Hello,

We run inspection and delivery rounds in laboratories and plant buildings, and we build our own field equipment. We need a six-legged walking robot that carries instruments and samples where wheels get stuck. We would build about 20 a year.

It must walk with 10 kg on its back. At its normal gait it has to cross sills and cable ramps up to 60 mm high. It must pass a 700 mm door and stand and walk within a length of 1,200 mm. The load surface should be 400 to 520 mm above the floor. Two people will lift it into a van, so keep it under 35 kg.

Our boxes bolt down with M5 screws in two rows 100 mm apart, at 50 mm pitch along each row. Our chargers are for 48 V packs. We want 1.3 hours of walking on a charge, at a mean draw of 350 W.

It works in dry rooms, but drinks and metal chips do land on top, and they must not reach the electronics. It finds its own way, so it needs a level view over at least 240 degrees, and must also see what lies just ahead. A person standing beside it must be able to hit a stop button from above. That button must cut the leg power without software, and the body should then sink, not drop.

This is an expensive working tool. Reliability and repair in our own workshop come before price, but we won't pay for tooling that 20 a year can't carry.

We have a general workshop with machining, welding, sheet metal and 3D printing. Outside firms do our castings, plastics, rubber, gears, heat treatment, coating, springs and circuit boards.

Regards,
Field Equipment

---

**What one foot has to carry**

I budget 27 kg for the robot, but my tally of the groups comes to about 31 kg: drives 17.1, legs 6.2, frame and covers 4.2, battery 2.2, electronics 1.3. I size for the tally. With 10 kg aboard that is 41 × 9.81 = 402 N. Walking on alternate tripods, three feet share it, 134 N each when they have just landed. At the end of the long stride the feet lie 130 mm behind their hips, and the front one of the two corner feet, which stand 670 mm apart, bears 402 × (1/3 + 130/670) = 212 N. I design for 215 N.

Even sharing at landing has to be arranged. A tripod has two corner feet on one side and one middle foot on the other. With all legs upright, the feet stand 188 and 268 mm from the middle plane, and the middle foot bears 188/(188 + 268) = 41%. I lean the corner legs 9 degrees inwards, which brings their feet to 130 mm and the middle foot's share to 33%. The middle roll axes lie 140 mm out and the corner ones 60 mm, so at standing angles a front thigh also passes more than 40 mm inside a middle thigh.

The hip axes stand 400 mm high, on a thigh of 235 mm and a shank of 255 mm. The deck is then at 460 mm, and the legs stay bent enough to lift.

A foot lands 10 mm ahead of its hip and, in the long stride, leaves the floor 130 mm behind it. The hip then needs at most 215 × 0.13 = 28 N m. At touchdown a corner knee lies 160 mm behind its hip, so its lever is 170 mm, and a third of the weight asks 134 × 0.17 = 23 N m. Landing 100 mm ahead would stretch that lever to 205 mm. A middle roll joint bears 134 × 0.128 = 17 N m.

**One drive, eighteen times**

These torques are close enough for one drive to serve all 18 axes, which makes 360 drives a year and one spare to stock. I buy a frameless motor of 85 mm with 1.8 N m continuous and 3.8 N m peak. Through 10 to 1 at 96% it gives 17 and 36 N m, at about 19 rad/s. A ratio of 8 would leave 29 N m at the peak, hardly more than the hip's 28. A strain-wave gear of 50 to 1 would allow a smaller motor, but for the same rotor it multiplies the inertia felt at the foot by 25, and every step is a small impact.

One planetary stage does it: sun 12 teeth, three planets of 48, ring 108, module 0.5. Neighbouring planets clear each other by 1.4 mm. At the peak each mesh carries 3.8/(3 × 0.003) = 420 N. Sun and planets are therefore case-hardened 16MnCr5, hobbed and then polished. The carrier is one piece of 7075 that holds each planet pin at both ends. A crossed-roller bearing of 50 × 66 × 8 mm takes the leg's tilt, 215 × 0.101 = 22 N m at the hip. The whole drive is 90 mm across and 68 mm long.

Its housing is turned, with the bearing and gear seats cut in one chucking so that they run true. The driver board sits under the back cover, and an angle chip reads a magnet on the rotor's tail.

**Getting torque to the knee**

A drive at the knee would put 0.95 kg at the end of a 235 mm swinging arm and run cables down the leg. A toothed belt on a pulley that fits the knee, about 18 mm in radius, would pull 36/0.018 = 2 kN, too much for a belt inside a slim thigh. I put the knee drive on the hip axis and use a crank, a push rod and a lever on the shank. Crank and lever both have a radius of 28 mm, and the rod is as long as the thigh, so the knee follows one to one.

The rod's lever is smallest at the straightest leg, 28 × sin 157° = 10.9 mm. Peak torque there puts 3.3 kN in the rod. Its section is 9 × 8 mm, set 2.5 mm off the line of its eyes. Pull and bending add up to 46 + 76 = 122 MPa, a quarter of the yield strength of 7075-T6. The eyes carry 3300/(2 × 3 × 8) = 69 MPa before notch and press fit, so their fatigue has still to be worked out. The offset has a purpose: the rod clears the thigh's front screw bosses by at least 1.6 mm and the rear ones by 1.0 mm. A centred rod would hit the front boss nearest the knee.

The thigh is a box of two milled 6061 halves, 30 mm thick together, with the rod inside. The shank is milled 7075, ribbed from behind, on two angular-contact bearings. The foot is moulded rubber. At 120 a year a simple two-part mould with a slide is worth having.

**A trunk built round the battery**

Four 12 × 10 mm rails join three milled bulkheads and a bay wall. A welded tub would have to be machined after welding to line up six drive seats. Here each 8 mm plate is machined flat and screwed on.

The pack, 48 V and 10 Ah, measures 132 × 112 × 78 mm. It fits between the bay wall and the front roll drives with 0.6 and 1.6 mm beyond its clamps, so the hip spacing can't be much below 335 mm. It lies low in a deeper front bay, on a hatch with four screws. The main board and computer lie behind it.

The 3 mm deck has 18 blind M5 nuts, and foam in its seams. Covers and nose are sintered PA12, since no mould pays at 20 a year. Sheet parts are laser-cut.

The scanner stands on the nose, with a guard post behind it and a depth camera below. The post's edges lie 35 mm to the side and 36 mm behind the scanner's centre, so they hide 89 degrees and leave 271.

**Power, cables and stopping**

Each leg has one chain of 48 V and CAN, from trunk to roll, hip and knee drive, clipped in loops across the two moving axes. Nothing runs below the hip. The stop button stands proud on the left shoulder. Its two contacts each open their own bank of switches to the motors. Logic power stays on, so the drivers short their phases and damp the fall. I leave brakes out, because eighteen of them would add mass and length, and the brief asks the body to sink. The robot can't hold itself up without power, so all rests on the damping, which is untested.

The rotor's angle repeats every 36 degrees at the joint. The robot must therefore start lying down with its knees folded, so that the floor tells it which turn it is on.

**Building and repair**

Each drive is run on the bench before its cover goes on. The limb is built on the knee drive and slides onto its adapter, where six radial screws hold it. The rails are screwed to the middle bulkhead, which has its legs by then. The bay wall and the end bulkheads with their legs follow, then covers, head, boards, battery and wiring, and the decks last. A leg can come off at the adapter without opening the trunk.

**Against the brief**

- 10 kg walking: to be tested. On the foremost holes the load adds 98 × 200/670 = 29 N to a front foot, and the long stride would bring that foot to 241 N, beyond my 215 N. The controller must therefore start in a short stride, in which the feet leave the floor 50 mm behind their hips; this gives 402 × (1/3 + 50/670) + 29 = 193 N but steps of 60 mm instead of 140. The operator sets the long stride only for a load centred at most 20 mm ahead of the deck's middle, where a front foot bears 212 + 98 × 20/670 = 215 N. The short stride has still to be programmed, and both are to be tested. With the load near the middle I estimate 27 N m at most in a knee, above the 23 N m of even sharing, and 12.5 N m rms. With the load on the rearmost holes a rear foot lands with 402 × (1/3 + 10/670) + 29 = 169 N, and its knee needs 169 × 0.17 = 29 N m. If the full 215 N came at touchdown, a corner knee would need 37 N m against 36, so it must land softly. The gear flanks have almost no reserve at the peak: their life must be worked out before release, and the gears widened if it falls short. Heat in the knees limits the load.
- 60 mm sills: the long stride lifts a foot 70 mm, so it clears them on paper. The short stride must lift it as high, but carries it only 2 × 60 = 120 mm over the floor. Crossing them under load is to be tested in both.
- 700 mm door: met, 567 mm standing and about 590 mm with a middle leg swung out.
- 1,200 mm length: met, about 1,060 mm at the longest point of the stride.
- Load surface: met, 460 mm.
- Under 35 kg: met by tally at 31 kg, to be weighed; it is 4 kg over my own budget.
- M5 pattern and 48 V: the pattern is met, with two rows of nine nuts 100 mm apart at 50 mm pitch. The chargers aren't shown to fit: the pack is full at 13 × 4.2 = 54.6 V, and the buyer has still to confirm that voltage and the plug.
- 1.3 hours: not shown. 480/350 = 1.37 h on paper, with the whole rated capacity. The mean draw is to be tested, and the margin is thin. If every leg ran at 12.5 N m rms in the knee, 11 in the hip and 12 in the roll joint, the copper alone would take 6 × 45 × (12.5² + 11² + 12²)/17.3² = 380 W. The draw must first be worked out leg by leg; a larger pack would need a longer bay.
- View: met for the level view, 271 degrees, blind to the rear; missed for what lies just ahead. The camera looks level from 420 mm up. If it sees 30 degrees below level, it misses the first 420/tan 30° = 730 mm, so it must be tilted down before release. The angle has to be worked out from its field of view, and with it the slanted seat in the nose.
- Spills and chips on top: missed at the legs' sockets, otherwise to be tested. Air slots and fans keep it a dry-room machine. One socket of each hip drive points 30 degrees upwards, and the open socket of each knee drive over 60 degrees when the robot stands. Their plugs aren't sealed, so these sockets need hoods before release.
- Stop button from above: met from the left side, missed from the right, where a hand must reach across the load. Before release the right shoulder needs a second button, each of its contacts in series with one of the left button's. How its lead crosses the trunk between the leg feeds, and where it is held, has to be worked out.
- Stop without software: met by the circuit. The damped sinking is to be tested.
- Repair: met for a limb, which comes off with one plug and six screws; a corner roll drive needs the trunk opened. Reliability is to be tested.
- Price: not costed. The only moulding tool is the foot's.

The model still lacks the tilted camera, the second stop button and the sockets' hoods, and it shows only the long stride and one high step.

design.py (build123d, millimetres) builds the pieces and their assembly, and ends with product, the parts list, where each made piece names the folder of its shop programs. Its other words: bodies: what moves as one, the first standing still; joins: how the copies of a body hold; joints: a tree, each at 0 in the pose drawn; loops: pins that close a linkage; couples: gears, screws, belts and cables; order: each copy with the way it comes from, and how far; show: about six seconds of the product at work; carries: the load of its use; yearly: how many are made in a year; spec: the ratings, loads, sizes and flows of such a product; drives: what moves each axis; tools: tool points with their payload; balances: it walks, flies, swims or balances; harnesses: wires and cables with their ends, holds and runs, cut to length. Part 1 of 4:

FILE: design.py
"""Six-legged load-carrying robot: 18 planetary joint drives, knees worked by push rods, a railed trunk and a sensor head."""

import math
from collections import defaultdict

from build123d import *


# ---------------------------------------------------------------- Skeleton
HIP_HEIGHT, HIP_PITCH = 400, 335
CORNER_Y, MIDDLE_Y = 60, 140  # roll axes from the middle plane
THIGH, SHANK, CRANK = 235, 255, 28
LEVER_ANGLE = 192  # the shank's lever, from the line knee to foot
ROLL_RANGE, HIP_RANGE, BEND_RANGE = (-40, 40), (-30, 120), (35, 150)
# name: station along the trunk, side, roll outward, thigh behind plumb
LEGS = {
    "RR": (-1, -1, -9, 56), "LR": (-1, 1, -9, 35.5),
    "RM": (0, -1, 0, 31), "LM": (0, 1, 0, 52),
    "RF": (1, -1, -9, 55.5), "LF": (1, 1, -9, 35),
}

# ---------------------------------------------------------------- Fasteners and fits: machine screws are class 10.9, set with medium threadlocker
CLEAR = {3: 3.4, 4: 4.5}
SINK = {3: 6.72, 4: 8.96}  # ISO 10642 heads
CBORE = {3: 6, 4: 8}
PITCH = {3: 0.5, 4: 0.7}
LEAD_IN = 0.4
PLAY = 0.04  # on the diameter of a pilot
SPIGOT_PLAY, GLUE_GAP = 0.02, 0.12  # a lid's turned spigot, H7/g6; a bonded seat
PRESS = 0.03  # a pin's hole is reamed this much under; so is a needle cup's in light metal (R6)
BEARING_FIT, JOURNAL_FIT = 0.01, 0.005  # seat N6 of a ball bearing or of a needle cup in steel, and journal k5
SLIP_FIT = 0.01  # seat G6 and journal g6 of a bearing that floats
SHIM_T = 0.2  # nominal: each shim is picked to suit the measured parts
CUTTER_R = 3.2  # inside corners of milled pockets

# ---------------------------------------------------------------- Joint drive: z = 0 is its mounting face, the output looks up
NECK_D, WAIST_D, WAIST_R, BARREL_D, CAP_D = 82, 67, 4, 90, 86
CLAMP_Z, NECK_Z, BARREL_Z, BARREL_END, FLANGE_END, DRIVE_END = -4, -13, -22.5, -59, -60.5, -68
MOUNT_R, MOUNT_ANGLES = 37, [22.5 + 45 * k for k in range(8)]
CLAMP_ANGLES, LOBE_ANGLES = range(0, 360, 90), range(0, 360, 60)
OUTPUT_D, HUB_D, PASS_D = 50, 56, 57  # output pilot, the hub that sits on it, the hole that hub passes
OUTPUT_Z, OUTPUT_R, OUTPUT_ANGLES, OUTPUT_GRIP = -1, 19, range(30, 360, 60), 7
HEAD_ROOM_D = 2 * OUTPUT_R + CBORE[4]  # one recess for the heads of all six output screws
ROLLER_OD, ROLLER_Z, ROLLER_TOP = 66, -11, -3  # crossed-roller bearing 50 x 66 x 8
OUTPUT_BEARING = (OUTPUT_D, ROLLER_OD, ROLLER_TOP - ROLLER_Z)
# Clamp ring and driven hub seat metal to metal, so that the screws' preload (M4 at 3 N m, M3 at 1.3) closes beside the bearing; a shim under each ring nips it by 0.01 at most.
INNER_SHIM, OUTER_SHIM = (51, 55, SHIM_T), (61, 65, SHIM_T)
MODULE, SUN_TEETH, PLANET_TEETH, RING_TEETH, SHIFT, BACKLASH = 0.5, 12, 48, 108, 0.4, 0.04
RATIO = 1 + RING_TEETH / SUN_TEETH
ORBIT_R, PLANET_ANGLES = MODULE * (SUN_TEETH + PLANET_TEETH) / 2, range(0, 360, 120)
GEAR_W, GEAR_Z, TOOTH_LEAD_IN, SUN_ADDENDUM = 10, -23.6, 0.8, 0.9  # the sun's tips are short of a module, for a land of 0.2
RING_W, RING_OD, RING_TIGHT, RING_EASE = 8, 60, 0.06, 0.2  # the ring gear's seat is eased above it
RING_KEY, KEY_ANGLES = (2, 10), (0, 180)  # round keys that stand above the seat and lead the ring gear into it
PLANET_CUP_D, PLANET_CUP_W = 10, 9  # HK0609
PLANET_HUB_D, PLANET_RIM_D, PLANET_WEB = 13.2, 19.6, 1.6
THRUST_WASHER, PLANET_PLAY, END_PLAY = (6.1, 13, 0.5), 0.1, 0.2
RELIEF_R, RELIEF_DEPTH = 0.5, 0.2  # under the head of a ground pin
PIN_D, PIN_L, PIN_BORE, PIN_HOLE = 6, 29, (3, 22), 6.1
CARRIER_Z, CARRIER_D, CARRIER_RELIEF_Z = -13, 55, -3.5
CARRIER_POCKET_D, CARRIER_POCKET_R, CARRIER_POCKET_Z = 11.5, 16.5, -11.5
CAGE_D, CAGE_BORE, CAGE_CHEEK, CAGE_WINDOW, WINDOW_FLOOR = 46, 18, 2.5, 32, 4  # the carrier's second cheek, on three posts between the planets
WALL_Z, WALL_T, BOSS_D, GEAR_ROOM_D, CAGE_ROOM_D = -24, 1.5, 16, 56, 47.5  # the wall between gears and motor, dished round the carrier's cheek
COIL_ROOM_Z, COIL_ROOM_ID = -25, 60
ROTOR_BEARING, BEARING_LIP_D = (5, 13, 4), 10  # 695
WAVE_WASHER = (10.2, 12.8, 0.5)  # as fitted, pressed down from a free height of 0.9
STATOR_OD, STATOR_ID, STACK_Z, STACK_END, COIL_OD, COIL_ID, COIL_H = 85, 66, -29, -46, 81, 67, 3
MAGNET_OD, YOKE_OD, YOKE_ID = 65, 61, 58  # 2 mm magnets on a steel yoke
ROTOR_Z, ROTOR_WEB_Z, ROTOR_END, ROTOR_NECK_D, ROTOR_RIM = -40, -44.5, -47, 10, 1.5
TAIL_D, TAIL_Z, KNURL_END = 4.7, -30, -38  # the rotor's seat on the sun shaft: straight knurl, then a ground pilot
SPOKE_HOLE_D, SPOKE_HOLE_R = 14, 18
ENCODER_MAGNET, ENCODER_Z = (6, 2.5), -50.5
SHIELD_Z, SHIELD_T, SHIELD_ID, SHIELD_BORE, SHIELD_POST_D = -49.5, 0.8, 82.4, 12, 6.5
BARREL_KEY, BARREL_KEY_Z, BARREL_KEY_ANGLES = (3, 16), -41.5, (150, 210)  # round keys that clock stator, end shield and lid, and carry the lid's torque
SPIGOT_Z, RADIAL_Z, COVER_ID, COVER_FLOOR, LOBE_R = -51, -54, 81, -66.7, 4.5
DRAW = 0.05  # the barrel's countersinks lie this far beyond the lid's threads, so that the screws' cones draw its flange tight
BOARD_T, DRIVER_D, DRIVER_Z, DRIVER_SCREW_R = 1.6, 79, -53.5, 31.5
STATOR_LEADS, LEADS_R, LEADS_ANGLE, LEAD_PASS_D = ("WINDING", "MU", "MV", "MW", "GND"), 37, 150, 5  # three phases between the thermistor's two
PAD_Y, PAD_PITCH, PAD_HOLE_D = -35.3, 5.4, 1.75  # their row on the driver board
SOCKET_ANGLES, SOCKET_R, PORT_W, PORT_H, LATCH_W = (30, -30), 38, 16.4, 7.8, 7  # Micro-Fit 2x4 and its plug's latch
STOP_PIN, STOP_HOLE, STOP_DEPTH, STOP_MARGIN, ADAPTER_STOP = (4, 10), 3.98, 6.6, 1.5, 45  # hard stops, so many degrees beyond each range
SLOT_R, SLOT_CORNER = 32.2, 1.2
CLIP_Z, CLIP_REACH, CLIP_T, CLIP_TAP, LOBE_TAP, BUNDLE_D, BACK_CLIP_R = -64, 6.7, 1.2, 6.5, 8.2, 5.5, 39

# ---------------------------------------------------------------- Hip: x along the roll axis, z outward along the hip axis
ROLL_FACE, HIP_FACE, KNEE_FACE = -63, 34, 115  # the three drives' mounting faces
PILOT_DEPTH, SEAT_R, SEAT_OPEN = 2, 44, 250  # the hip drive's seat lies open over so many degrees; the gusset guides the rest
BRACKET_BACK, BRACKET_T, SADDLE_X, GUSSET_X, GUSSET_Z, BRACKET_BORE = -56.5, 6, -40, -32, 14, 20
BRACKET_POCKET, BRACKET_POCKET_Z = [(-53.5, -27), (-35, -33), (-35, 33), (-53.5, 27)], 25
ADAPTER_END, ADAPTER_FLOOR = HIP_FACE - KNEE_FACE + ROLLER_TOP, DRIVE_END + 2  # this floor carries the leg

# ---------------------------------------------------------------- Left leg: x down the link, y to its back, z = 0 on the knee drive
THIGH_IN, LEG_PLANE, THIGH_OUT = -2, 13, 28
THIGH_WHEELS = [(0, 0, 47.5), (75, -39, -34), (196, -22, -22), (THIGH, 0, 21), (208, 16, 28)]
THIGH_EDGE, THIGH_WALL, THIGH_SKIN = 3, 2.5, 1.6
HIP_FLOOR, HIP_ROOM_R, WINDOW_R = 4, 45, 40.5
THIGH_SCREWS = [(45, 42), (115, 40.8), (175, 39.8), (56, -5.2), (115, 1.5), (175, 3.5)]
THIGH_DOWEL, THIGH_BOSS_R, THIGH_SEAT, THIGH_TAP = (80, 41.4), 3.8, 1.2, 10
KNEE_MOUTH = [(197, -30), (270, -30), (270, 55), (211, 55), (211, 30), (197, 30)]
CHEEK_X, CHEEK_T, KNEE_BOSS_D, KNEE_BOSS_T = 192, 5.3, 15.5, 5.8
CAP_OD, CAP_T, CAP_SINK, CAP_HOLE_R, CAP_HOLE_D = 21, 3, 2.5, 7.3, 2.5
KNEE_BEARING, KNEE_SPACER_L, KNEE_SHAFT_D, KNEE_SHAFT_L, KNEE_TAP = (12, 24, 6), 6, 11.99, 24.2, 9  # two 7901A back to back, their load centres 22 apart
KNEE_SHIM = (12.1, 18, SHIM_T)  # DIN 988; one on each side makes up what a matched ring is under its width
KNEE_SEAT_D = KNEE_BEARING[1] - BEARING_FIT
LUG_R, LUG_SIZE, FACE_ANGLE, LUG_ANGLES = 41, 3.5, 267, (-67.5, -22.5, 22.5, 67.5)
FACE_T, FACE_CHORD, FACE_BOSS_D, PETAL = 2.5, 7, 22, [(17, 0, 2.7), (28, 0, 4.5)]
CRANK_BEARING, BOND_GAP, WEB_BOSS_D = (8, 16, 5), 0.25, 10.5  # 688, bonded where its journal puts it
FACE_Z = THIGH_OUT - HIP_FLOOR - FACE_T
ROD_T, ROD_EYE_R, ROD_CUP_D, ROD_PIN_D, ROD_PIN_L, KNOCK_OUT_D = 8, 9, 12, 8, 16, 4  # HK0808
ROD_WHEELS = [(0, 0, ROD_EYE_R), (22, -22, -20), (THIGH - 22, -22, -20), (THIGH, 0, ROD_EYE_R), (THIGH - 20, 47, -40), (20, 47, -40)]
FORK_W = ROD_T + 2 * END_PLAY
CRANK_TOP, CRANK_ARM_Z, CRANK_HOLE_Z, CRANK_SEAT = LEG_PLANE - FORK_W / 2, 4.5, 3, 4
WEB_T, WEB_POST_R, CRANK_PIN_HEAD, CRANK_PIN_RECESS, CRANK_PIN_L, CRANK_PIN_BORE = 3, 5, (20, 1), (12, 0.2), 15.5, 4
WEB_TOP = CRANK_TOP + FORK_W + WEB_T
SHANK_T, SHANK_EDGE, FOOT_ANGLE, TONGUE_R, TONGUE_END = 18, 4, 33, 9.5, 4
FORK_FLOORS = [(0, 14), (48, 13.5)]  # direction from the lever, distance from the knee
SHANK_POCKETS, SHANK_POCKET_W, SHANK_POCKET_R = [(24, 58, -6), (61, 95, -11), (98, 132, -16.5), (135, 169, -22), (172, 200, -24)], 12, 5.5  # from, to, floor
FOOT_R, FOOT_W, FOOT_EDGE, FOOT_MOUTH = 22, 25, 5, -42
FOOT_PIN, TONGUE_HOLES, TONGUE_HOLE_D = (6, 24), (-13, -27), 10
FOOT_WHEELS = [(-60, -6, 0), (-4, 38, 60), (0, 0, FOOT_R), (-42, 72, -60), (-60, 12, 0)]

# ---------------------------------------------------------------- Trunk: z = 0 at the roll axes
SEAT_T, BULKHEAD_T, BULKHEAD_WEB = 5, 8, 2.5
MIDDLE_X = ROLL_FACE + SEAT_T
END_X = HIP_PITCH + MIDDLE_X
BAY_X, SEAM_X, SEAM = 57, 112, 0.4
CORNER_R, FLANK_Y, COVER_WALL = 10, 115, 2.5
REAR_SECTION = [(82, -50), (105, -23), (105, 28.5), (73, 50)]  # centres of the corners of one side
FRONT_SECTION = [(82, -73), (105, -40), (105, 28.5), (73, 50)]
FRAME_Z, HATCH_Z, DECK_T, BELLY_T, DECK_Y, EAVE_Y = 57, -80, 3, 1.5, 75, 92
HATCH_T, HATCH_FLANGE = 2.5, 20
FLANK_PANEL, FLANK_PANEL_AT, FLANK_PANEL_SINK = (156, 66), (194, -7), 1
TAIL_SCREW_Z = (0, -9)
RAIL_W, RAIL_H, RAIL_Y = 12, 10, 67
RAIL_Z, RAIL_END, RAIL_SIDE = FRAME_Z - RAIL_H / 2, END_X - BULKHEAD_T, RAIL_Y + RAIL_W / 2
CROSS_X = (MIDDLE_X - BULKHEAD_T / 2, BAY_X + BULKHEAD_T / 2)
REAR_DECK_X, FRONT_DECK_X, BELLY_X, SKID_X = (-250, -189, -110, -40, 40, 102), (122, 190, 250), (-250, -110, -40, 40), (-213, -189)
COLLAR_X = ROLL_FACE + DRIVE_END - 1  # the rear cover ends behind the middle roll drive, so that it pulls straight off
COVER_X = {"Rear": (-222, -142), "Collar": (-125, -80), "Waist": (-28, 28), "Shoulder": (69, 93), "Front": (140, 240)}
COVER_SEAT, DEEP_SEAT = RAIL_SIDE + 3, 101
PAYLOAD_HOLES = [(x, y) for x in range(-200, 201, 50) for y in (-50, 50)]  # M5 on a 50 mm grid
CLINCH_HOLE, BLIND_NUT, BLIND_NUT_TAP = 6.4, (8.7, 11.2), 9  # blind self-clinching nut M5, type B: neither a spill nor a chip nor a long screw gets through
SEAL_T, SEAL_GAP = 2, 1.4  # foam tape in the decks' seams, squeezed by 30%
HATCH_SCREWS = [(x, y) for x in (CROSS_X[1], END_X - BULKHEAD_T / 2) for y in (-45, 45)]
BELLY_PAD, BELLY_PADS = (16, 6), [(x, y) for x in (BAY_X + 8, END_X - 8) for y in (-57, 57)]
EDGE_TAP, END_TAP = 12, 10
GROMMET_AT, GROMMET_HOLE, HEAD_GROMMET_Z, HEAD_GROMMET_HOLE = (-50, -27), 16, 30, 16  # the first from a roll axis; a leg's plug passes its hole
WINDOW_RIM, TIE_BAR_Z, TIE_BAR_H, TIE_MOUNT = 9, 10, 4, (10, 10, 3.6)
SKID_L, SKID_W, SKID_H, SKID_GRIP = 50, 16, 17, 10
FINGER_NOTCH = [(66, -85, 0), (92, -85, 0), (78, -72, 6)]
FAN, FAN_T, FAN_HOLES = 40, 10, 32
AIR_SLOTS, AIR_FILTER = (10, 44, 9, 2), (96, 90, 3)
STOP_X, STOP_LEAN, STOP_POD_D, STOP_POD_T = -180, 45, 33, 3  # the stop button stands proud on the left shoulder, midway between two hips and open to a palm
PANEL = {"Power switch": (-150, 15), "Charge socket": (-150, -11)}  # on the left flank
PANEL_D, PANEL_DEPTH = 16, 26
BATTERY, BATTERY_X, BATTERY_SOCKET, XT60 = (132, 112, 78), 134, (40, 0), (8.4, 15.7, 8)
HOOP_W, HOOP_WALL, HOOP_LIP, HOOP_PLAY, HOOP_SCREW_Y, HOOP_FOOT = 14, 3, (2, 9), 0.4, 62.5, 17  # the battery's clamps
HOOP_LEAD_IN, CATCH_W, CATCH_T, CATCH_BARB, CATCH_GAP = 4, 6, 2.2, 1.5, 0.6  # four catches: 40 N on, 75 N off
PAD, PAD_SQUEEZED = (20, 100, 3), 2  # foam under the battery
COMPUTER, COMPUTER_HOLES = (90, 80, 32), (76, 66)
COMPUTER_PORTS = {  # place, mouth and depth of each socket
    "JST XH 4": ((-25, -20), (6, 12.6), 6), "JST GH 4": ((5, 14), (4.5, 6.6), 4), "JST GH 6": ((12, -13), (4.5, 9.1), 4), "U.FL": ((-5, -30), (3.2, 3.2), 1),
}
MAIN_BOARD, MAIN_X, STANDOFF_D, STANDOFF_L = (124, 116), -134, 4.2, 10
MAIN_HOLES, MAIN_FUSE = [(x, y) for x in (-57, 0, 57) for y in (-53, 53)], (36, 4)
MAIN_SOCKETS = {  # reference and place on the board
    "battery": ("J1", 54, 0), "RR": ("J2", -54, -13), "LR": ("J3", -54, 13), "RM": ("J4", 13, -40), "LM": ("J5", 13, 40), "RF": ("J6", 45, -40), "LF": ("J7", 45, 40),
    "Charge socket": ("J8", 29, 31), "Stop button": ("J9", -11, 52), "Power switch": ("J10", -12, 43), "computer": ("J11", 30, -31),
    "left": ("J12", 30, 51), "right": ("J13", 30, -51), "lamps": ("J14", -1, 20.5),
}
LENS_T, LENS_SINK, LED_STRIP = 3, 2, (40, 5, 2)
BAR_LENS, BAR_AT, BAR_ANGLE = (74, 8), (156, 12), -25
LAMP_LENS, LAMP_AT, LAMP_ANGLE = (54, 11), (456, -21), 70.5

# ---------------------------------------------------------------- Head
DECK_Z, HOOD_Z, HOOD_X, NOSE_X, NOSE_Y, NOSE_TAPER, ARCH_X, NOSE_WALL = FRAME_Z + DECK_T, 67, 240, 474, 50, 7, 415, 3
NOSE_PROFILE = [(HOOD_X - 1, DECK_Z), (380, DECK_Z), (405, 42), (ARCH_X - 1, 0), (411, -32), (398, -64), (428, -64), (455, -50), (NOSE_X, 4), (NOSE_X, 38), (390, HOOD_Z), (HOOD_X - 1, HOOD_Z)]
NOSE_ROOM = [(360, -61), (427, -61), (452.5, -48), (NOSE_X - NOSE_WALL, 4.5), (NOSE_X - NOSE_WALL, 36), (401, DECK_Z), (360, DECK_Z)]
FANG = [(278, DECK_Z + 1), (284, 51), (302, DECK_Z + 1)]
NECK_W, NECK_H, NECK_END, NECK_SCREW = 22, 16, 400, (5.5, 51)
NOSE_PLATE, NOSE_PLATE_T, NOSE_PLATE_SLOT = (92, 118), 2, (30, 14)
SCANNER_X, SCANNER_D, SCANNER_H, SCANNER_WINDOW, SCANNER_HOLES = 358, 65, 81, (9, 66), 44
GUARD_X, GUARD_CHEEK_X, GUARD_W, GUARD_H, GUARD_WALL, GUARD_SCREW = 300, 321, 70, 92, 4, (310, 27)
GUARD_LEAN, GUARD_RIB, ROOF_SCREW_X, ROOF_GRIP = 3, (13, 4), (308, 318), 8
NOSE_EDGE = 4
LEAD_HOLE, TAPPING_PILOT, TAPPING_DEPTH, CAMERA_EYE_D = 12, 2.3, 11, 12
AERIAL_AT, AERIAL_H = (294, -18), 108
CAMERA, CAMERA_Z, CAMERA_EYES, CAMERA_SCREWS, CAMERA_STAND = (10, 72, 20), 20, 40, 62, 8


# ================================================================ Drawing aids
def polar(radius, angle):
    return radius * math.cos(math.radians(angle)), radius * math.sin(math.radians(angle))


def ring_of(radius, angles):
    return [polar(radius, angle) for angle in angles]


def corners(length, width):
    return [(i * length / 2, j * width / 2) for i in (-1, 1) for j in (-1, 1)]


def level(z):
    return Plane.XY.offset(z)


def facing(origin, way):
    """A place whose z axis points along way."""
    return Location(Plane(origin, z_dir=way))


def radial(radius, angle, z):
    return facing((*polar(radius, angle), z), (*polar(1, angle), 0))


def belt(wheels):
    """The face inside a belt laid anticlockwise round wheels (x, y, radius); a negative radius bears on it from outside."""
    spans = []
    for (x0, y0, r0), (x1, y1, r1) in zip(wheels, wheels[1:] + wheels[:1]):
        normal = math.degrees(math.atan2(y1 - y0, x1 - x0) - math.acos(round((r0 - r1) / math.hypot(x1 - x0, y1 - y0), 12)))
        spans.append((Vector(x0, y0) + Vector(polar(r0, normal)), Vector(x1, y1) + Vector(polar(r1, normal)), Vector(polar(1, normal + 90))))
    edges = []
    for (start, end, heading), (onward, _, _) in zip(spans, spans[1:] + spans[:1]):
        if (end - start).length > 1e-6:
            edges.append(Edge.make_line(start, end))
        if (onward - end).length > 1e-6:
            edges.append(Edge.make_tangent_arc(end, heading, onward))
    return Face(Wire(edges))


def polygon(points):
    face = Face(Wire.make_polygon(points))
    return face if face.normal_at().Z > 0 else Face(Wire.make_polygon(points[::-1]))


def chamfered(profile):
    """Corners (diameter, z) of a turned section; a third number breaks that corner."""
    points = [Vector(corner[0] / 2, corner[1]) for corner in profile]
    out = []
    for k, corner in enumerate(profile):
        beside = (points[k - 1], points[(k + 1) % len(points)])
        out += [points[k] + (other - points[k]).normalized() * corner[2] for other in beside] if corner[2:] else [points[k]]
    return [(2 * point.X, point.Y) for point in out]


def turned(profile, arc=360):
    """The solid of a turned section about z."""
    section = Plane.XZ * polygon([(d / 2, z) for d, z in chamfered(profile)])
    return Solid.revolve(section, arc, Axis.Z)


def tube(bore, outside, z0, z1):
    return turned([(bore, z0), (outside, z0), (outside, z1), (bore, z1)])


def led_in_hole(d, depth):
    """A bore with a chamfered mouth, at each of the current locations."""
    add(turned([(0, 0), (d + 2 * LEAD_IN, 0), (d, -LEAD_IN), (d, -depth), (0, -depth)]), mode=Mode.SUBTRACT)


def sharp_corners(sketch):
    """The corners of a pocket that a cutter has to round."""
    found = []
    for face in sketch.faces():
        for vertex in face.vertices():
            around = [Vector(vertex) + Vector(polar(0.05, angle)) for angle in range(7, 360, 15)]
            if sum(face.is_inside(point) for point in around) < 11:
                found.append(vertex)
    return found


def gear_flanks(teeth, shift, backlash, addendum=1.0, dedendum=1.25):
    """For each involute tooth, the points of its two flanks in anticlockwise order."""
    pressure = math.radians(20)
    pitch_r = MODULE * teeth / 2
    base_r = pitch_r * math.cos(pressure)
    root_r, tip_r = pitch_r + MODULE * (shift - dedendum), pitch_r + MODULE * (shift + addendum)
    thickness = MODULE * (math.pi / 2 + 2 * shift * math.tan(pressure)) - backlash

    def half_angle(radius):
        roll = math.acos(min(base_r / radius, 1))
        root_fillet = 0.15 * MODULE / radius if radius < base_r else 0
        return math.degrees(thickness / (2 * pitch_r) + math.tan(pressure) - pressure - math.tan(roll) + roll + root_fillet)

    start_r = max(root_r, base_r)
    radii = sorted({root_r, start_r, (start_r + tip_r) / 2, tip_r})
    return [([polar(r, 360 * k / teeth - half_angle(r)) for r in radii], [polar(r, 360 * k / teeth + half_angle(r)) for r in radii[::-1]]) for k in range(teeth)]


def gear_face(flanks):
    edges = []
    for (rising, falling), (onward, _) in zip(flanks, flanks[1:] + flanks[:1]):
        edges += [Edge.make_three_point_arc(*rising[-3:]), Edge.make_line(rising[-1], falling[0]), Edge.make_three_point_arc(*falling[:3])]
        root = falling[2:] + onward[:-2]
        edges += [Edge.make_line(a, b) for a, b in zip(root, root[1:])]
    return Face(Wire(edges))


def other_hand(part):
    with BuildPart() as twin:
        add(part)
        mirror(about=Plane.XZ, mode=Mode.REPLACE)
    return twin.part


# ================================================================ Joint drive
SEAT_D, SEAT_Z = ROTOR_BEARING[1] - BEARING_FIT, WALL_Z - ROTOR_BEARING[2]
SHIM_Z, BOARD_FACE, CAGE_ROOM_Z = ROLLER_Z - SHIM_T, DRIVER_Z - BOARD_T, STACK_Z + WALL_T
RING_Z, RING_TOP = (GEAR_Z + (GEAR_W + end * RING_W) / 2 for end in (-1, 1))
CAGE_Z = GEAR_Z - PLANET_PLAY - THRUST_WASHER[2]
CAGE_END = round(CAGE_Z - CAGE_CHEEK, 1)
HOUSING_OUTSIDE = [(NECK_D, CLAMP_Z, LEAD_IN), (NECK_D, NECK_Z), (WAIST_D, NECK_Z), (WAIST_D, BARREL_Z), (BARREL_D, BARREL_Z, 1), (BARREL_D, BARREL_END, LEAD_IN)]
HOUSING_GEAR_SIDE = [(ROLLER_OD + SLIP_FIT, CLAMP_Z, LEAD_IN), (ROLLER_OD + SLIP_FIT, SHIM_Z), (RING_OD + RING_EASE, SHIM_Z, LEAD_IN), (RING_OD + RING_EASE, RING_TOP + LEAD_IN), (RING_OD, RING_TOP),
                     (RING_OD, RING_Z), (GEAR_ROOM_D, RING_Z), (GEAR_ROOM_D, WALL_Z), (SEAT_D, WALL_Z, LEAD_IN), (SEAT_D, SEAT_Z), (BEARING_LIP_D, SEAT_Z)]
HOUSING_MOTOR_SIDE = [(STATOR_OD, BARREL_END, LEAD_IN), (STATOR_OD, STACK_Z), (BEARING_LIP_D, STACK_Z)]
CLAMP_OUTSIDE = [(NECK_D - PLAY, CLAMP_Z, LEAD_IN), (NECK_D - PLAY, 0, LEAD_IN)]
CLAMP_INSIDE = [(ROLLER_OD + PLAY, CLAMP_Z, 0.3), (ROLLER_OD + PLAY, ROLLER_TOP), (RING_OD - 1, ROLLER_TOP), (RING_OD - 1, -2), (HUB_D + 0.6, -2), (HUB_D + 0.6, 0)]
SUN_NOSE_Z, TAIL_END = CARRIER_Z + ROTOR_BEARING[2], ENCODER_Z + ENCODER_MAGNET[1] + 0.5
CARRIER_OUTSIDE = [(OUTPUT_D, OUTPUT_Z, LEAD_IN), (OUTPUT_D, SHIM_Z), (CARRIER_D, SHIM_Z), (CARRIER_D, CARRIER_Z)]
CAGE_OUTSIDE = [(CAGE_D, CARRIER_Z), (CAGE_D, CAGE_END, LEAD_IN)]
CARRIER_SEAT = [(ROTOR_BEARING[1] + SLIP_FIT, CARRIER_Z, LEAD_IN), (ROTOR_BEARING[1] + SLIP_FIT, SUN_NOSE_Z + WAVE_WASHER[2]), (BEARING_LIP_D, SUN_NOSE_Z + WAVE_WASHER[2]), (BEARING_LIP_D, CARRIER_RELIEF_Z)]
SUN_NOSE_D, SUN_JOURNAL_D, SUN_TAIL_D = ROTOR_BEARING[0] - SLIP_FIT, ROTOR_BEARING[0] + JOURNAL_FIT, TAIL_D + PRESS
SUN_TIP_D, PLANET_TIP_D = MODULE * (SUN_TEETH + 2 * SUN_ADDENDUM + 2 * SHIFT), MODULE * (PLANET_TEETH + 2 - 2 * SHIFT)
PLANET_BORE, PLANET_RECESS = PLANET_CUP_D - BEARING_FIT, (GEAR_W - PLANET_WEB) / 2
ROTOR_NECK = [(ROTOR_NECK_D, TAIL_Z, LEAD_IN), (ROTOR_NECK_D, ROTOR_Z)]
ROTOR_OUTSIDE = [(YOKE_ID - GLUE_GAP, ROTOR_Z, LEAD_IN), (YOKE_ID - GLUE_GAP, STACK_END), (YOKE_OD, STACK_END), (YOKE_OD, ROTOR_END), (ROTOR_NECK_D, ROTOR_END), (ROTOR_NECK_D, ENCODER_Z + 0.5)]
SHIELD_OUTSIDE = [(STATOR_OD - GLUE_GAP, STACK_END, 0.3), (STATOR_OD - GLUE_GAP, SHIELD_Z - SHIELD_T)]
SHIELD_INSIDE = [(SHIELD_ID, STACK_END), (SHIELD_ID, SHIELD_Z), (SHIELD_BORE, SHIELD_Z)]
COVER_SPIGOT = [(STATOR_OD - SPIGOT_PLAY, SPIGOT_Z, LEAD_IN), (STATOR_OD - SPIGOT_PLAY, BARREL_END), (BARREL_D, BARREL_END, LEAD_IN)]
COVER_BACK = [(BARREL_D, FLANGE_END, LEAD_IN), (CAP_D, FLANGE_END), (CAP_D, DRIVE_END, 1)]
ADAPTER_HUB = [(HUB_D, DRIVE_END, 1), (HUB_D, ADAPTER_END, LEAD_IN)]
ADAPTER_PILOT = [(OUTPUT_D + PLAY, ADAPTER_END, LEAD_IN), (OUTPUT_D + PLAY, ADAPTER_END + PILOT_DEPTH), (BRACKET_BORE, ADAPTER_END + PILOT_DEPTH)]
ADAPTER_SEAT = ADAPTER_END + PILOT_DEPTH + OUTPUT_GRIP
PITCH_STOPS = {down: radial(HUB_D / 2, -down * ADAPTER_STOP, HIP_FACE + BRACKET_T / 2 - KNEE_FACE) for down in (1, -1)}  # one for each hand
BACK_CLIP = facing((BACK_CLIP_R, 0, DRIVE_END), (0, 0, -1))
KEY_SPOTS, BARREL_KEY_SPOTS = ring_of(RING_OD / 2, KEY_ANGLES), ring_of(STATOR_OD / 2, BARREL_KEY_ANGLES)
LID_KEY_Z = BARREL_KEY_Z - BARREL_KEY[1] - 0.5
RING_FLANKS = gear_flanks(RING_TEETH, -SHIFT, -BACKLASH, addendum=1.25, dedendum=1.0)


def stop_slot(start, end):
    """The notch beside a hub's hole, in which its stop pin runs between these angles; the pin's flank meets its flat ends."""
    corner_r = SLOT_R - SLOT_CORNER
    beyond = STOP_MARGIN + math.degrees(math.asin((STOP_PIN[0] / 2 - SLOT_CORNER) / corner_r))
    return belt([(0, 0, STOP_PIN[0] / 2), (*polar(corner_r, start - beyond), SLOT_CORNER), (0, 0, SLOT_R), (*polar(corner_r, end + beyond), SLOT_CORNER)])


def key_grooves(start, end):
    """The room of the barrel's two keys between two heights."""
    return [Pos(x, y, min(start, end)) * Solid.make_cylinder(BARREL_KEY[0] / 2, abs(end - start)) for x, y in BARREL_KEY_SPOTS]


def ports(angles, width):
    return [Rot(0, 0, angle) * Pos(STATOR_OD / 2, 0) * Face.make_rect(12, width) for angle in angles]


def turned_housing():
    with BuildPart() as blank:
        add(turned(HOUSING_OUTSIDE + HOUSING_MOTOR_SIDE + HOUSING_GEAR_SIDE[::-1]))
        fillet([edge for edge in blank.edges().filter_by(GeomType.CIRCLE) if math.isclose(edge.radius, WAIST_D / 2)], WAIST_R)
    return blank.part


def make_drive_housing():
    with BuildPart() as housing:
        add(turned_housing())
        add(tube(BOSS_D, CAGE_ROOM_D, CAGE_ROOM_Z, WALL_Z), mode=Mode.SUBTRACT)
        for inside, floor in ((CAGE_ROOM_D + 2 * WALL_T, WALL_Z - WALL_T), (COIL_ROOM_ID, COIL_ROOM_Z)):  # room for the coil ends round the dish
            add(tube(inside, COIL_OD + 1, STACK_Z, floor), mode=Mode.SUBTRACT)
        with BuildSketch(level(BARREL_END)):
            add(ports(SOCKET_ANGLES, PORT_W))
        extrude(amount=BOARD_FACE + LEAD_IN - BARREL_END, mode=Mode.SUBTRACT)
        with BuildSketch(level(RING_Z)), Locations(KEY_SPOTS):
            Circle(RING_KEY[0] / 2)
        extrude(amount=CLAMP_Z - RING_Z, mode=Mode.SUBTRACT)
        add(key_grooves(BARREL_KEY_Z, DRIVE_END), mode=Mode.SUBTRACT)
        with BuildSketch(level(CLAMP_Z)):
            with Locations(ring_of(MOUNT_R, MOUNT_ANGLES)):
                Circle(4 / 2)
            with Locations(ring_of(MOUNT_R, CLAMP_ANGLES)):
                Circle(3 / 2)
        extrude(amount=NECK_Z - WAIST_R - CLAMP_Z, mode=Mode.SUBTRACT)
        with Locations([radial(BARREL_D / 2, angle, RADIAL_Z + DRAW) for angle in LOBE_ANGLES]):
            CounterSinkHole(CLEAR[3] / 2, SINK[3] / 2, 4, 90)
    return housing.part


def make_clamp_ring():
    """Seats on the housing and holds the output bearing; its lip closes round the driven hub as a gap seal."""
    with BuildPart() as ring:
        add(turned(CLAMP_OUTSIDE + CLAMP_INSIDE[::-1]))
        with Locations(ring_of(MOUNT_R, MOUNT_ANGLES)):
            Hole(CLEAR[4] / 2)
        with Locations(ring_of(MOUNT_R, CLAMP_ANGLES)):
            CounterSinkHole(CLEAR[3] / 2, SINK[3] / 2, None, 90)
    return ring.part


def turned_carrier():
    return turned([(0, OUTPUT_Z), *CARRIER_OUTSIDE, *CAGE_OUTSIDE, (CAGE_BORE, CAGE_END), (CAGE_BORE, CARRIER_Z), *CARRIER_SEAT, (0, CARRIER_RELIEF_Z)])


def cage_window():
    """The opening for one planet, in (y, z)."""
    with BuildSketch(mode=Mode.PRIVATE) as window, Locations((0, (CARRIER_Z + CAGE_Z) / 2)):
        SlotOverall(CAGE_WINDOW, CARRIER_Z - CAGE_Z)
    return window.sketch


def make_carrier():
    """Output flange, three posts and a second cheek in one, so that each planet's pin is held at both ends, in holes reamed in line."""
    with BuildPart() as carrier:
        add(turned_carrier())
        with BuildSketch(*[Plane.YZ.rotated((0, 0, angle)).offset(WINDOW_FLOOR) for angle in PLANET_ANGLES]):
            add(cage_window())
        extrude(amount=CARRIER_D / 2, mode=Mode.SUBTRACT)
        with Locations(level(OUTPUT_Z)):
            with Locations(ring_of(ORBIT_R, PLANET_ANGLES)):
                led_in_hole(PIN_D - PRESS, -CAGE_END)
            with Locations(ring_of(OUTPUT_R, OUTPUT_ANGLES)):
                Hole(4 / 2, -CARRIER_Z)
            with PolarLocations(CARRIER_POCKET_R, 3, 60):
                Hole(CARRIER_POCKET_D / 2, OUTPUT_Z - CARRIER_POCKET_Z)
    return carrier.part


def make_sun_shaft():
    """The knurl on its tail bites into the rotor hub; its nose slides into the carrier's bearing, and finds the planets' middle within the play there."""
    # Its case-hardened flanks bear a nominal 1140 MPa at the joint's 28 N m in walking, and 1290 at the peak of 36.
    # They are eased by 0.005 toward the motor, against its wind-up
    with BuildPart() as sun:
        add(turned([(0, SUN_NOSE_Z), (SUN_NOSE_D, SUN_NOSE_Z, LEAD_IN), (SUN_NOSE_D, GEAR_Z), (SUN_JOURNAL_D, GEAR_Z), (SUN_JOURNAL_D, TAIL_Z),
                    (SUN_TAIL_D, TAIL_Z), (SUN_TAIL_D, TAIL_END, LEAD_IN), (0, TAIL_END)]))
        with BuildSketch(level(WALL_Z)):
            add(gear_face(gear_flanks(SUN_TEETH, SHIFT, BACKLASH, SUN_ADDENDUM)))
        extrude(amount=CARRIER_Z - WALL_Z)
    return sun.part


def webbed(wheel):
    """A planet recessed from both faces, so that its rim stands on a web in the middle."""
    with BuildPart() as planet:
        add(wheel)
        with Locations(level(0), level(GEAR_W - PLANET_RECESS)):
            add(tube(PLANET_HUB_D, PLANET_RIM_D, 0, PLANET_RECESS), mode=Mode.SUBTRACT)
    return planet.part


def make_planet():
    """Its teeth are chamfered at the end that slides into mesh."""
    with BuildPart() as planet:
        with BuildSketch():
            add(gear_face(gear_flanks(PLANET_TEETH, -SHIFT, BACKLASH)))
        extrude(amount=GEAR_W)
        Hole(PLANET_BORE / 2)
        chamfer(planet.edges(Select.LAST).filter_by(GeomType.CIRCLE), LEAD_IN)
        add(turned([(PLANET_TIP_D - 2 * TOOTH_LEAD_IN, 0), (PLANET_TIP_D + 2, 0), (PLANET_TIP_D + 2, TOOTH_LEAD_IN + 1)]), mode=Mode.SUBTRACT)
    return webbed(planet.part)


def make_ring_gear():
    """Centred by its press fit; two round keys take the torque, also in a hot housing. The gears run in grease."""
    with BuildPart() as ring:
        add(turned([(0, 0), (RING_OD + RING_TIGHT, 0, LEAD_IN), (RING_OD + RING_TIGHT, RING_W), (0, RING_W)]))
        with BuildSketch():
            add(gear_face(RING_FLANKS))
            with Locations(KEY_SPOTS):
                Circle(RING_KEY[0] / 2)
        extrude(amount=RING_W, mode=Mode.SUBTRACT)
    return ring.part


def make_planet_pin():
    """The race of a needle bearing, pressed in from the output face while the cheek lies on an anvil. Its solid tip stands out as the dowel for the driven link."""
    bore, depth = PIN_BORE
    return make_round((0, depth), (bore, depth), (bore, 0), (PIN_D, 0, LEAD_IN), (PIN_D, PIN_L, LEAD_IN), (0, PIN_L))


def make_rotor_hub():
    with BuildPart() as hub:
        pocket_d, pocket_z = ENCODER_MAGNET[0] + 0.1, ENCODER_Z + ENCODER_MAGNET[1]
        add(turned([*ROTOR_NECK, *ROTOR_OUTSIDE, (pocket_d, ROTOR_OUTSIDE[-1][1]), (pocket_d, pocket_z), (TAIL_D, pocket_z), (TAIL_D, TAIL_Z)]))
        add(tube(ROTOR_NECK_D, YOKE_ID - 2 * ROTOR_RIM, ROTOR_WEB_Z, TAIL_Z), mode=Mode.SUBTRACT)
        with PolarLocations(SPOKE_HOLE_R, 6):
            Hole(SPOKE_HOLE_D / 2)
    return hub.part


def make_end_shield():
    """Shuts the motor and carries the driver board, so that a drive is wired, calibrated and run before its lid goes on."""
    with BuildPart() as shield:
        add(turned([*SHIELD_OUTSIDE, (SHIELD_BORE, SHIELD_Z - SHIELD_T), *SHIELD_INSIDE[::-1]]))
        with BuildSketch(level(SHIELD_Z)), Locations(ring_of(DRIVER_SCREW_R, PLANET_ANGLES)):
            Circle(SHIELD_POST_D / 2)
        extrude(amount=DRIVER_Z - SHIELD_Z)
        with Locations(ring_of(DRIVER_SCREW_R, PLANET_ANGLES)):
            Hole(3 / 2)
        with Locations(polar(LEADS_R, LEADS_ANGLE)):
            Hole(LEAD_PASS_D / 2)
        add(key_grooves(BARREL_KEY_Z, DRIVE_END), mode=Mode.SUBTRACT)
    return shield.part


def lid_room():
    """The inside of a lid, with a lobe for each radial screw."""
    wheels = []
    for angle in LOBE_ANGLES:
        before, after = ((*polar(COVER_ID / 2 - CUTTER_R, angle + side * 11.5), CUTTER_R) for side in (-1, 1))
        wheels += [(0, 0, COVER_ID / 2), before, (*polar(COVER_ID / 2, angle), -LOBE_R), after]
    return belt(wheels)


def drive_lid(back, bottom, port_angles):
    """The spigoted and keyed cap over a driver board; back is the section of its outer side. Its ports close round the sockets."""
    with BuildPart() as lid:
        add(turned([(0, SPIGOT_Z), *COVER_SPIGOT, *COVER_BACK, *back]))
        for floor, opening in ((bottom, lid_room()), (bottom, ports(port_angles, LATCH_W)), (BOARD_FACE - PORT_H, ports(port_angles, PORT_W))):
            with BuildSketch(level(floor)):
                add(opening)
            extrude(amount=SPIGOT_Z - floor, mode=Mode.SUBTRACT)
        add(key_grooves(BARREL_KEY_Z, LID_KEY_Z), mode=Mode.SUBTRACT)
        with Locations([radial(STATOR_OD / 2, angle, RADIAL_Z) for angle in LOBE_ANGLES]):
            Hole(3 / 2, LOBE_TAP)
    return lid.part


def make_drive_cover():
    with BuildPart() as cover:
        add(drive_lid([(0, DRIVE_END)], COVER_FLOOR, SOCKET_ANGLES))
        with Locations(BACK_CLIP):
            Hole(3 / 2, CLIP_TAP)
    return cover.part


def make_knee_adapter():
    """The knee drive's cover, with a hub that bolts to the hip drive's output. The chain ends here, so it shuts the second socket in."""
    with BuildPart() as adapter:
        add(drive_lid([*ADAPTER_HUB, *ADAPTER_PILOT, (BRACKET_BORE, ADAPTER_FLOOR + 1), (0, ADAPTER_FLOOR + 1)], ADAPTER_FLOOR, SOCKET_ANGLES[:1]))
        with Locations(level(ADAPTER_FLOOR)):
            Hole(HEAD_ROOM_D / 2, ADAPTER_FLOOR - ADAPTER_SEAT)
            with Locations(ring_of(OUTPUT_R, OUTPUT_ANGLES)):
                Hole(CLEAR[4] / 2)
            with Locations(ring_of(ORBIT_R, PLANET_ANGLES)):
                Hole(PIN_HOLE / 2)
        with Locations(radial(CAP_D / 2, 0, CLIP_Z)):
            Hole(3 / 2, LOBE_TAP)
        with Locations(PITCH_STOPS[1]):
            Hole(STOP_HOLE / 2, STOP_DEPTH)
    return adapter.part


def make_knee_adapter_mirrored():
    return other_hand(make_knee_adapter())


def make_driver_board():
    """Its parts look into the cover; the angle chip on its underside faces the rotor's magnet."""
    with BuildPart() as board:
        with BuildSketch():
            Circle(DRIVER_D / 2)
            with Locations(ring_of(COVER_ID / 2 + 3, LOBE_ANGLES)):
                Circle(LOBE_R + 3.5, mode=Mode.SUBTRACT)
            with Locations(ring_of(DRIVER_SCREW_R, PLANET_ANGLES)):
                Circle(3.2 / 2, mode=Mode.SUBTRACT)
            with Locations([Rot(0, 0, angle) * Pos(SOCKET_R - 4.6, 0) for angle in SOCKET_ANGLES]), GridLocations(0, 4.7, 1, 2):  # pegs of the Micro-Fit sockets
                Circle(3 / 2, mode=Mode.SUBTRACT)
            with Locations(polar(LEADS_R + 1, -LEADS_ANGLE)):  # the motor's leads pass this notch
                Circle(LEAD_PASS_D / 2 + 1.5, mode=Mode.SUBTRACT)
            with Locations((0, PAD_Y)), GridLocations(PAD_PITCH, 0, len(STATOR_LEADS), 1):
                Circle(PAD_HOLE_D / 2, mode=Mode.SUBTRACT)
        extrude(amount=BOARD_T)
    return board.part


def make_stator():
    with BuildPart() as stator:
        add(turned([(STATOR_ID, STACK_END), (STATOR_OD - GLUE_GAP, STACK_END), (STATOR_OD - GLUE_GAP, STACK_Z, LEAD_IN), (STATOR_ID, STACK_Z)]))
        add(tube(COIL_ID, COIL_OD, STACK_END - COIL_H, STACK_Z + COIL_H))
        add(key_grooves(WALL_Z, DRIVE_END), mode=Mode.SUBTRACT)  # the notches of its laminations
    return stator.part


def make_rotor_yoke():
    return make_round((YOKE_ID, STACK_END, LEAD_IN), (YOKE_OD, STACK_END), (YOKE_OD, STACK_Z), (YOKE_ID, STACK_Z))


def make_magnet_ring():
    return make_round((YOKE_OD, STACK_END), (MAGNET_OD, STACK_END), (MAGNET_OD, STACK_Z, LEAD_IN), (YOKE_OD, STACK_Z))


# ================================================================ Leg
ROLL_PLANE = Plane((ROLL_FACE, 0, 0), x_dir=(0, 0, -1), z_dir=(1, 0, 0))  # the roll drive's output, seen from the hip
BRACKET_TOP = HIP_FACE + BRACKET_T
BRACKET_CLIP_Z = HIP_FACE + BRACKET_T / 2
ROLL_STOP, KNEE_STOP = Location(ROLL_PLANE) * radial(HUB_D / 2, 0, SEAT_T / 2), radial(HUB_D / 2, 180, CRANK_ARM_Z / 2)
HIP_SLOT, KNEE_SLOT = [180 + limit - sum(HIP_RANGE) / 2 for limit in HIP_RANGE], [180 + LEVER_ANGLE - bend for bend in BEND_RANGE[::-1]]


def bracket_pocket():
    """Makes a box of the gusset."""
    with BuildSketch(mode=Mode.PRIVATE) as pocket:
        add(polygon(BRACKET_POCKET))
        Circle(SEAT_R + 0.5, mode=Mode.SUBTRACT)
        fillet(pocket.vertices(), CUTTER_R)
    return pocket.sketch

def make_hip_bracket():
    """Sits on the roll drive's output and cradles the hip drive."""
    plan = belt([(0, 0, SEAT_R), (BRACKET_BACK, HUB_D / 2 + 1, 0), (BRACKET_BACK, -HUB_D / 2 - 1, 0)])
    with BuildPart() as bracket:
        with BuildSketch(Plane.YZ.offset(BRACKET_BACK)):
            add(belt([(0, 0, HUB_D / 2 + 1), (HUB_D / 2 + 1, GUSSET_Z, 0), (-HUB_D / 2 - 1, GUSSET_Z, 0)]))
        extrude(amount=SADDLE_X - BRACKET_BACK)
        with BuildSketch(level(GUSSET_Z)):
            Circle(BARREL_D / 2 + 1)
        extrude(amount=-HUB_D, mode=Mode.SUBTRACT)
        with BuildSketch(level(GUSSET_Z)):
            add(plan)
            split(bisect_by=Plane.YZ.offset(GUSSET_X), keep=Keep.BOTTOM)
            Circle(NECK_D / 2 + 1, mode=Mode.SUBTRACT)
        extrude(amount=HIP_FACE - PILOT_DEPTH - GUSSET_Z)
        with BuildSketch(level(HIP_FACE - PILOT_DEPTH)):
            add(plan)
            Circle(PASS_D / 2, mode=Mode.SUBTRACT)
        extrude(amount=PILOT_DEPTH + BRACKET_T)
        with Locations(level(HIP_FACE - PILOT_DEPTH)):
            Hole(NECK_D / 2, PILOT_DEPTH)
            add(turned([(NECK_D - 2, -1), (NECK_D + 2 * LEAD_IN + 2, -1), (NECK_D - 2, LEAD_IN + 1)], SEAT_OPEN), rotation=(0, 0, -SEAT_OPEN / 2), mode=Mode.SUBTRACT)
        with BuildSketch(level(BRACKET_POCKET_Z)):
            add(bracket_pocket())
        extrude(amount=BRACKET_TOP, mode=Mode.SUBTRACT)
        with Locations(level(BRACKET_TOP)), Locations(ring_of(MOUNT_R, MOUNT_ANGLES)):
            CounterSinkHole(CLEAR[4] / 2, SINK[4] / 2, BRACKET_T + 1, 90)
        with BuildSketch(ROLL_PLANE.offset(ROLLER_TOP)):
            Circle(HUB_D / 2)
        extrude(amount=BRACKET_BACK - ROLL_FACE - ROLLER_TOP)
        with Locations(ROLL_PLANE.offset(ROLLER_TOP).reverse()):
            led_in_hole(OUTPUT_D + PLAY, PILOT_DEPTH)
        with BuildSketch(ROLL_PLANE.offset(OUTPUT_Z)):
            Circle(BRACKET_BORE / 2)
            with Locations(ring_of(ORBIT_R, PLANET_ANGLES)):
                Circle(PIN_HOLE / 2)
            with Locations(ring_of(OUTPUT_R, OUTPUT_ANGLES)):
                Circle(CLEAR[4] / 2)
        extrude(amount=-ROLL_FACE, mode=Mode.SUBTRACT)
        with BuildSketch(ROLL_PLANE.offset(OUTPUT_Z + OUTPUT_GRIP)):
            Circle(HEAD_ROOM_D / 2)
        extrude(amount=-ROLL_FACE, mode=Mode.SUBTRACT)
        with Locations(radial(SEAT_R, 0, BRACKET_CLIP_Z)):
            Hole(3 / 2, CLIP_TAP)
        with Locations(ROLL_STOP):
            Hole(STOP_HOLE / 2, STOP_DEPTH)
        with BuildSketch(level(HIP_FACE)):
            add(stop_slot(*HIP_SLOT))
        extrude(amount=BRACKET_T, mode=Mode.SUBTRACT)
    return bracket.part


def thigh_half(hip_floor):
    """Half of the thigh's box, lying on its outer face at z = 0."""
    depth = LEG_PLANE - THIGH_IN
    with BuildPart() as half:
        with BuildSketch():
            add(belt(THIGH_WHEELS))
        extrude(amount=depth)
        fillet(half.edges().group_by(Axis.Z)[0], THIGH_EDGE)
        with BuildSketch(mode=Mode.PRIVATE) as room:
            add(belt([(x, y, r - THIGH_WALL) for x, y, r in THIGH_WHEELS]))
            with Locations(*THIGH_SCREWS, THIGH_DOWEL):
                Circle(THIGH_BOSS_R, mode=Mode.SUBTRACT)
            fillet(sharp_corners(room.sketch_local), CUTTER_R)
        with BuildSketch(level(hip_floor)):
            add(room.sketch)
            split(bisect_by=Plane.YZ.offset(THIGH / 2 - 20), keep=Keep.BOTTOM)
        extrude(amount=depth, mode=Mode.SUBTRACT)
        with BuildSketch(level(CHEEK_T)):
            add(room.sketch)
            split(bisect_by=Plane.YZ.offset(THIGH / 2 + 20), keep=Keep.TOP)
            add(polygon(KNEE_MOUTH))
        extrude(amount=depth, mode=Mode.SUBTRACT)
        with BuildSketch(level(THIGH_SKIN)) as channel:
            add(room.sketch)
            split(bisect_by=Plane.YZ.offset(CHEEK_X), keep=Keep.BOTTOM)
            split(bisect_by=Plane.YZ.offset(HIP_ROOM_R + 20), keep=Keep.TOP)
            fillet(sharp_corners(channel.sketch_local), CUTTER_R)
        extrude(amount=depth, mode=Mode.SUBTRACT)
        with Locations((THIGH, 0)):
            Cylinder(KNEE_BOSS_D / 2, KNEE_BOSS_T, align=(Align.CENTER, Align.CENTER, Align.MIN))
            Hole(CAP_OD / 2, CAP_SINK)
            Hole(KNEE_BEARING[0] / 2)
        with Locations((*THIGH_DOWEL, depth)):
            Hole(3 / 2, 6)
    return half.part


def make_inner_thigh_left():
    with BuildPart() as thigh:
        with Locations((0, 0, THIGH_IN)):
            add(thigh_half(HIP_FLOOR - THIGH_IN))
        with Locations(facing((0, 0, THIGH_IN), (0, 0, -1))):
            led_in_hole(NECK_D, PILOT_DEPTH)
        Hole(PASS_D / 2)
        with BuildSketch():
            add(stop_slot(*KNEE_SLOT))
        extrude(amount=HIP_FLOOR, mode=Mode.SUBTRACT)
        with Locations(level(HIP_FLOOR)), Locations(ring_of(MOUNT_R, MOUNT_ANGLES)):
            CounterSinkHole(CLEAR[4] / 2, SINK[4] / 2, None, 90)
        with Locations([facing((x, y, THIGH_IN), (0, 0, -1)) for x, y in THIGH_SCREWS]):
            CounterBoreHole(CLEAR[3] / 2, CBORE[3] / 2, THIGH_SEAT - THIGH_IN)
    return thigh.part


def make_outer_thigh_left():
    lugs = ring_of(LUG_R, [FACE_ANGLE + angle for angle in LUG_ANGLES])
    with BuildPart() as thigh:
        add(thigh_half(HIP_FLOOR))
        mirror(about=level(THIGH_OUT / 2), mode=Mode.REPLACE)
        with BuildSketch(level(THIGH_OUT)) as window:
            Circle(WINDOW_R)
            with Locations(lugs):
                Circle(LUG_SIZE, mode=Mode.SUBTRACT)
            fillet(sharp_corners(window.sketch_local), CUTTER_R)
            with Locations(lugs):
                Circle(3 / 2)
        extrude(amount=-HIP_FLOOR, mode=Mode.SUBTRACT)
        with Locations(level(LEG_PLANE)), Locations(THIGH_SCREWS):
            Hole(3 / 2, THIGH_TAP)
    return thigh.part


def make_inner_thigh_right():
    return other_hand(make_inner_thigh_left())


def make_outer_thigh_right():
    return other_hand(make_outer_thigh_left())


def make_hip_face():
    """The spoked half disc in the thigh's ring, which carries the crank's outer bearing."""
    with BuildPart() as face:
        with BuildSketch() as plate:
            Circle(HIP_ROOM_R - PLAY / 2)
            split(bisect_by=Plane.YZ.offset(-FACE_CHORD), keep=Keep.TOP)
            Circle(FACE_BOSS_D / 2)
            fillet(plate.vertices().filter_by_position(Axis.X, -FACE_CHORD - 0.1, -FACE_CHORD + 0.1), CUTTER_R)
            with Locations([Rot(0, 0, angle) for angle in LUG_ANGLES]):
                add(belt(PETAL), mode=Mode.SUBTRACT)
        extrude(amount=FACE_T)
        with BuildSketch():
            Circle(FACE_BOSS_D / 2)
        extrude(amount=CRANK_BEARING[2] + LEAD_IN)
        with Locations(level(CRANK_BEARING[2] + LEAD_IN)):
            led_in_hole(CRANK_BEARING[1] + BOND_GAP, CRANK_BEARING[2] + LEAD_IN)
        with Locations(ring_of(LUG_R, LUG_ANGLES)):
            Hole(CLEAR[3] / 2)
    return face.part


CRANK_DOWELS = ring_of(ORBIT_R, [angle + 60 for angle in PLANET_ANGLES])
WEB_SCREWS = ring_of(OUTPUT_R, OUTPUT_ANGLES[:3])


def make_crank():
    with BuildPart() as crank:
        with BuildSketch(level(ROLLER_TOP)):
            Circle(HUB_D / 2)
        extrude(amount=CRANK_ARM_Z - ROLLER_TOP)
        with BuildSketch(level(CRANK_ARM_Z)):
            add(belt([(0, 0, HUB_D / 2 + 1), (CRANK, 0, ROD_EYE_R)]))
        extrude(amount=CRANK_TOP - CRANK_ARM_Z)
        with Locations(facing((0, 0, ROLLER_TOP), (0, 0, -1))):
            led_in_hole(OUTPUT_D + PLAY, PILOT_DEPTH)
        with Locations(level(CRANK_TOP)):
            led_in_hole(ROD_PIN_D - PRESS, CRANK_TOP - ROLLER_TOP)
            with Locations((CRANK, 0)):
                led_in_hole(ROD_PIN_D - PRESS, CRANK_TOP - CRANK_HOLE_Z)
            with Locations(CRANK_DOWELS):
                Hole(PIN_HOLE / 2)
            with Locations(ring_of(OUTPUT_R, OUTPUT_ANGLES)):
                CounterBoreHole(CLEAR[4] / 2, CBORE[4] / 2, CRANK_TOP - CRANK_SEAT)
        with Locations(KNEE_STOP):
            Hole(STOP_HOLE / 2, STOP_DEPTH)
    return crank.part


def make_crank_web_left():
    """Bridges the rod's eye, so that the crank pin is held at both ends."""
    posts = [(x, y, WEB_POST_R) for x, y in WEB_SCREWS]
    with BuildPart() as web:
        with BuildSketch(level(CRANK_TOP)):
            add(belt([*posts, (0, 0, -12)]))
        extrude(amount=FORK_W)
        with BuildSketch(level(WEB_TOP - WEB_T)):
            add(belt([(CRANK, 0, ROD_EYE_R), *[(x, y, r + 1) for x, y, r in posts[1:]], (0, 0, ROD_PIN_D)]))
        extrude(amount=WEB_T)
        with BuildSketch(level(WEB_TOP)):  # shoulder for the bearing's inner ring
            Circle(WEB_BOSS_D / 2)
        extrude(amount=FACE_Z - WEB_TOP)
        with Locations((0, 0), (CRANK, 0)):
            Hole((ROD_PIN_D - PRESS) / 2)
        with Locations(level(WEB_TOP)), Locations(WEB_SCREWS):
            CounterSinkHole(CLEAR[4] / 2, SINK[4] / 2, None, 90)
    return web.part


def make_crank_web_right():
    return other_hand(make_crank_web_left())


def make_crank_pin():
    radius, (head_d, head_t) = ROD_PIN_D / 2, CRANK_PIN_HEAD
    neck = radius - RELIEF_DEPTH
    on_head, on_shank = (neck + RELIEF_R, 0), (radius, RELIEF_R + math.sqrt(RELIEF_DEPTH * (2 * RELIEF_R - RELIEF_DEPTH)))
    with BuildPart() as pin:
        with BuildSketch(Plane.XZ):
            with BuildLine():
                Polyline(on_shank, (radius, CRANK_PIN_L - LEAD_IN), (radius - LEAD_IN, CRANK_PIN_L), (0, CRANK_PIN_L), (0, -head_t), (head_d / 2, -head_t), (head_d / 2, 0), on_head)
                ThreePointArc(on_head, (neck, RELIEF_R), on_shank)
            make_face()
        revolve(axis=Axis.Z)
        with Locations(facing((0, 0, -head_t), (0, 0, -1))):
            CounterBoreHole(CRANK_PIN_BORE / 2, CRANK_PIN_RECESS[0] / 2, CRANK_PIN_RECESS[1])
    return pin.part


def make_push_rod():
    with BuildPart() as rod:
        with BuildSketch():
            add(belt(ROD_WHEELS))
        extrude(amount=ROD_T / 2, both=True)
        with Locations((0, 0), (THIGH, 0)):
            Hole((ROD_CUP_D - PRESS) / 2)
        rims = rod.edges().group_by(Axis.Z)
        chamfer(rims[0] + rims[-1], LEAD_IN)  # leads the cups into the eyes, and the eyes into their forks
    return rod.part


FOOT_PLACE = Pos(SHANK, 0, 0) * Rot(0, 0, FOOT_ANGLE)


def from_foot(along, across):
    point = (FOOT_PLACE * Pos(along, across)).position
    return point.X, point.Y


SHANK_WHEELS = [(*polar(CRANK, LEVER_ANGLE), 9.5), (0, 0, 16), (32, -40, -30), (*from_foot(-37, 50 - TONGUE_R), 50),
                (*from_foot(TONGUE_END, 0), TONGUE_R), (*from_foot(FOOT_MOUTH, 40 + TONGUE_R), -40), (14, -16, 40)]
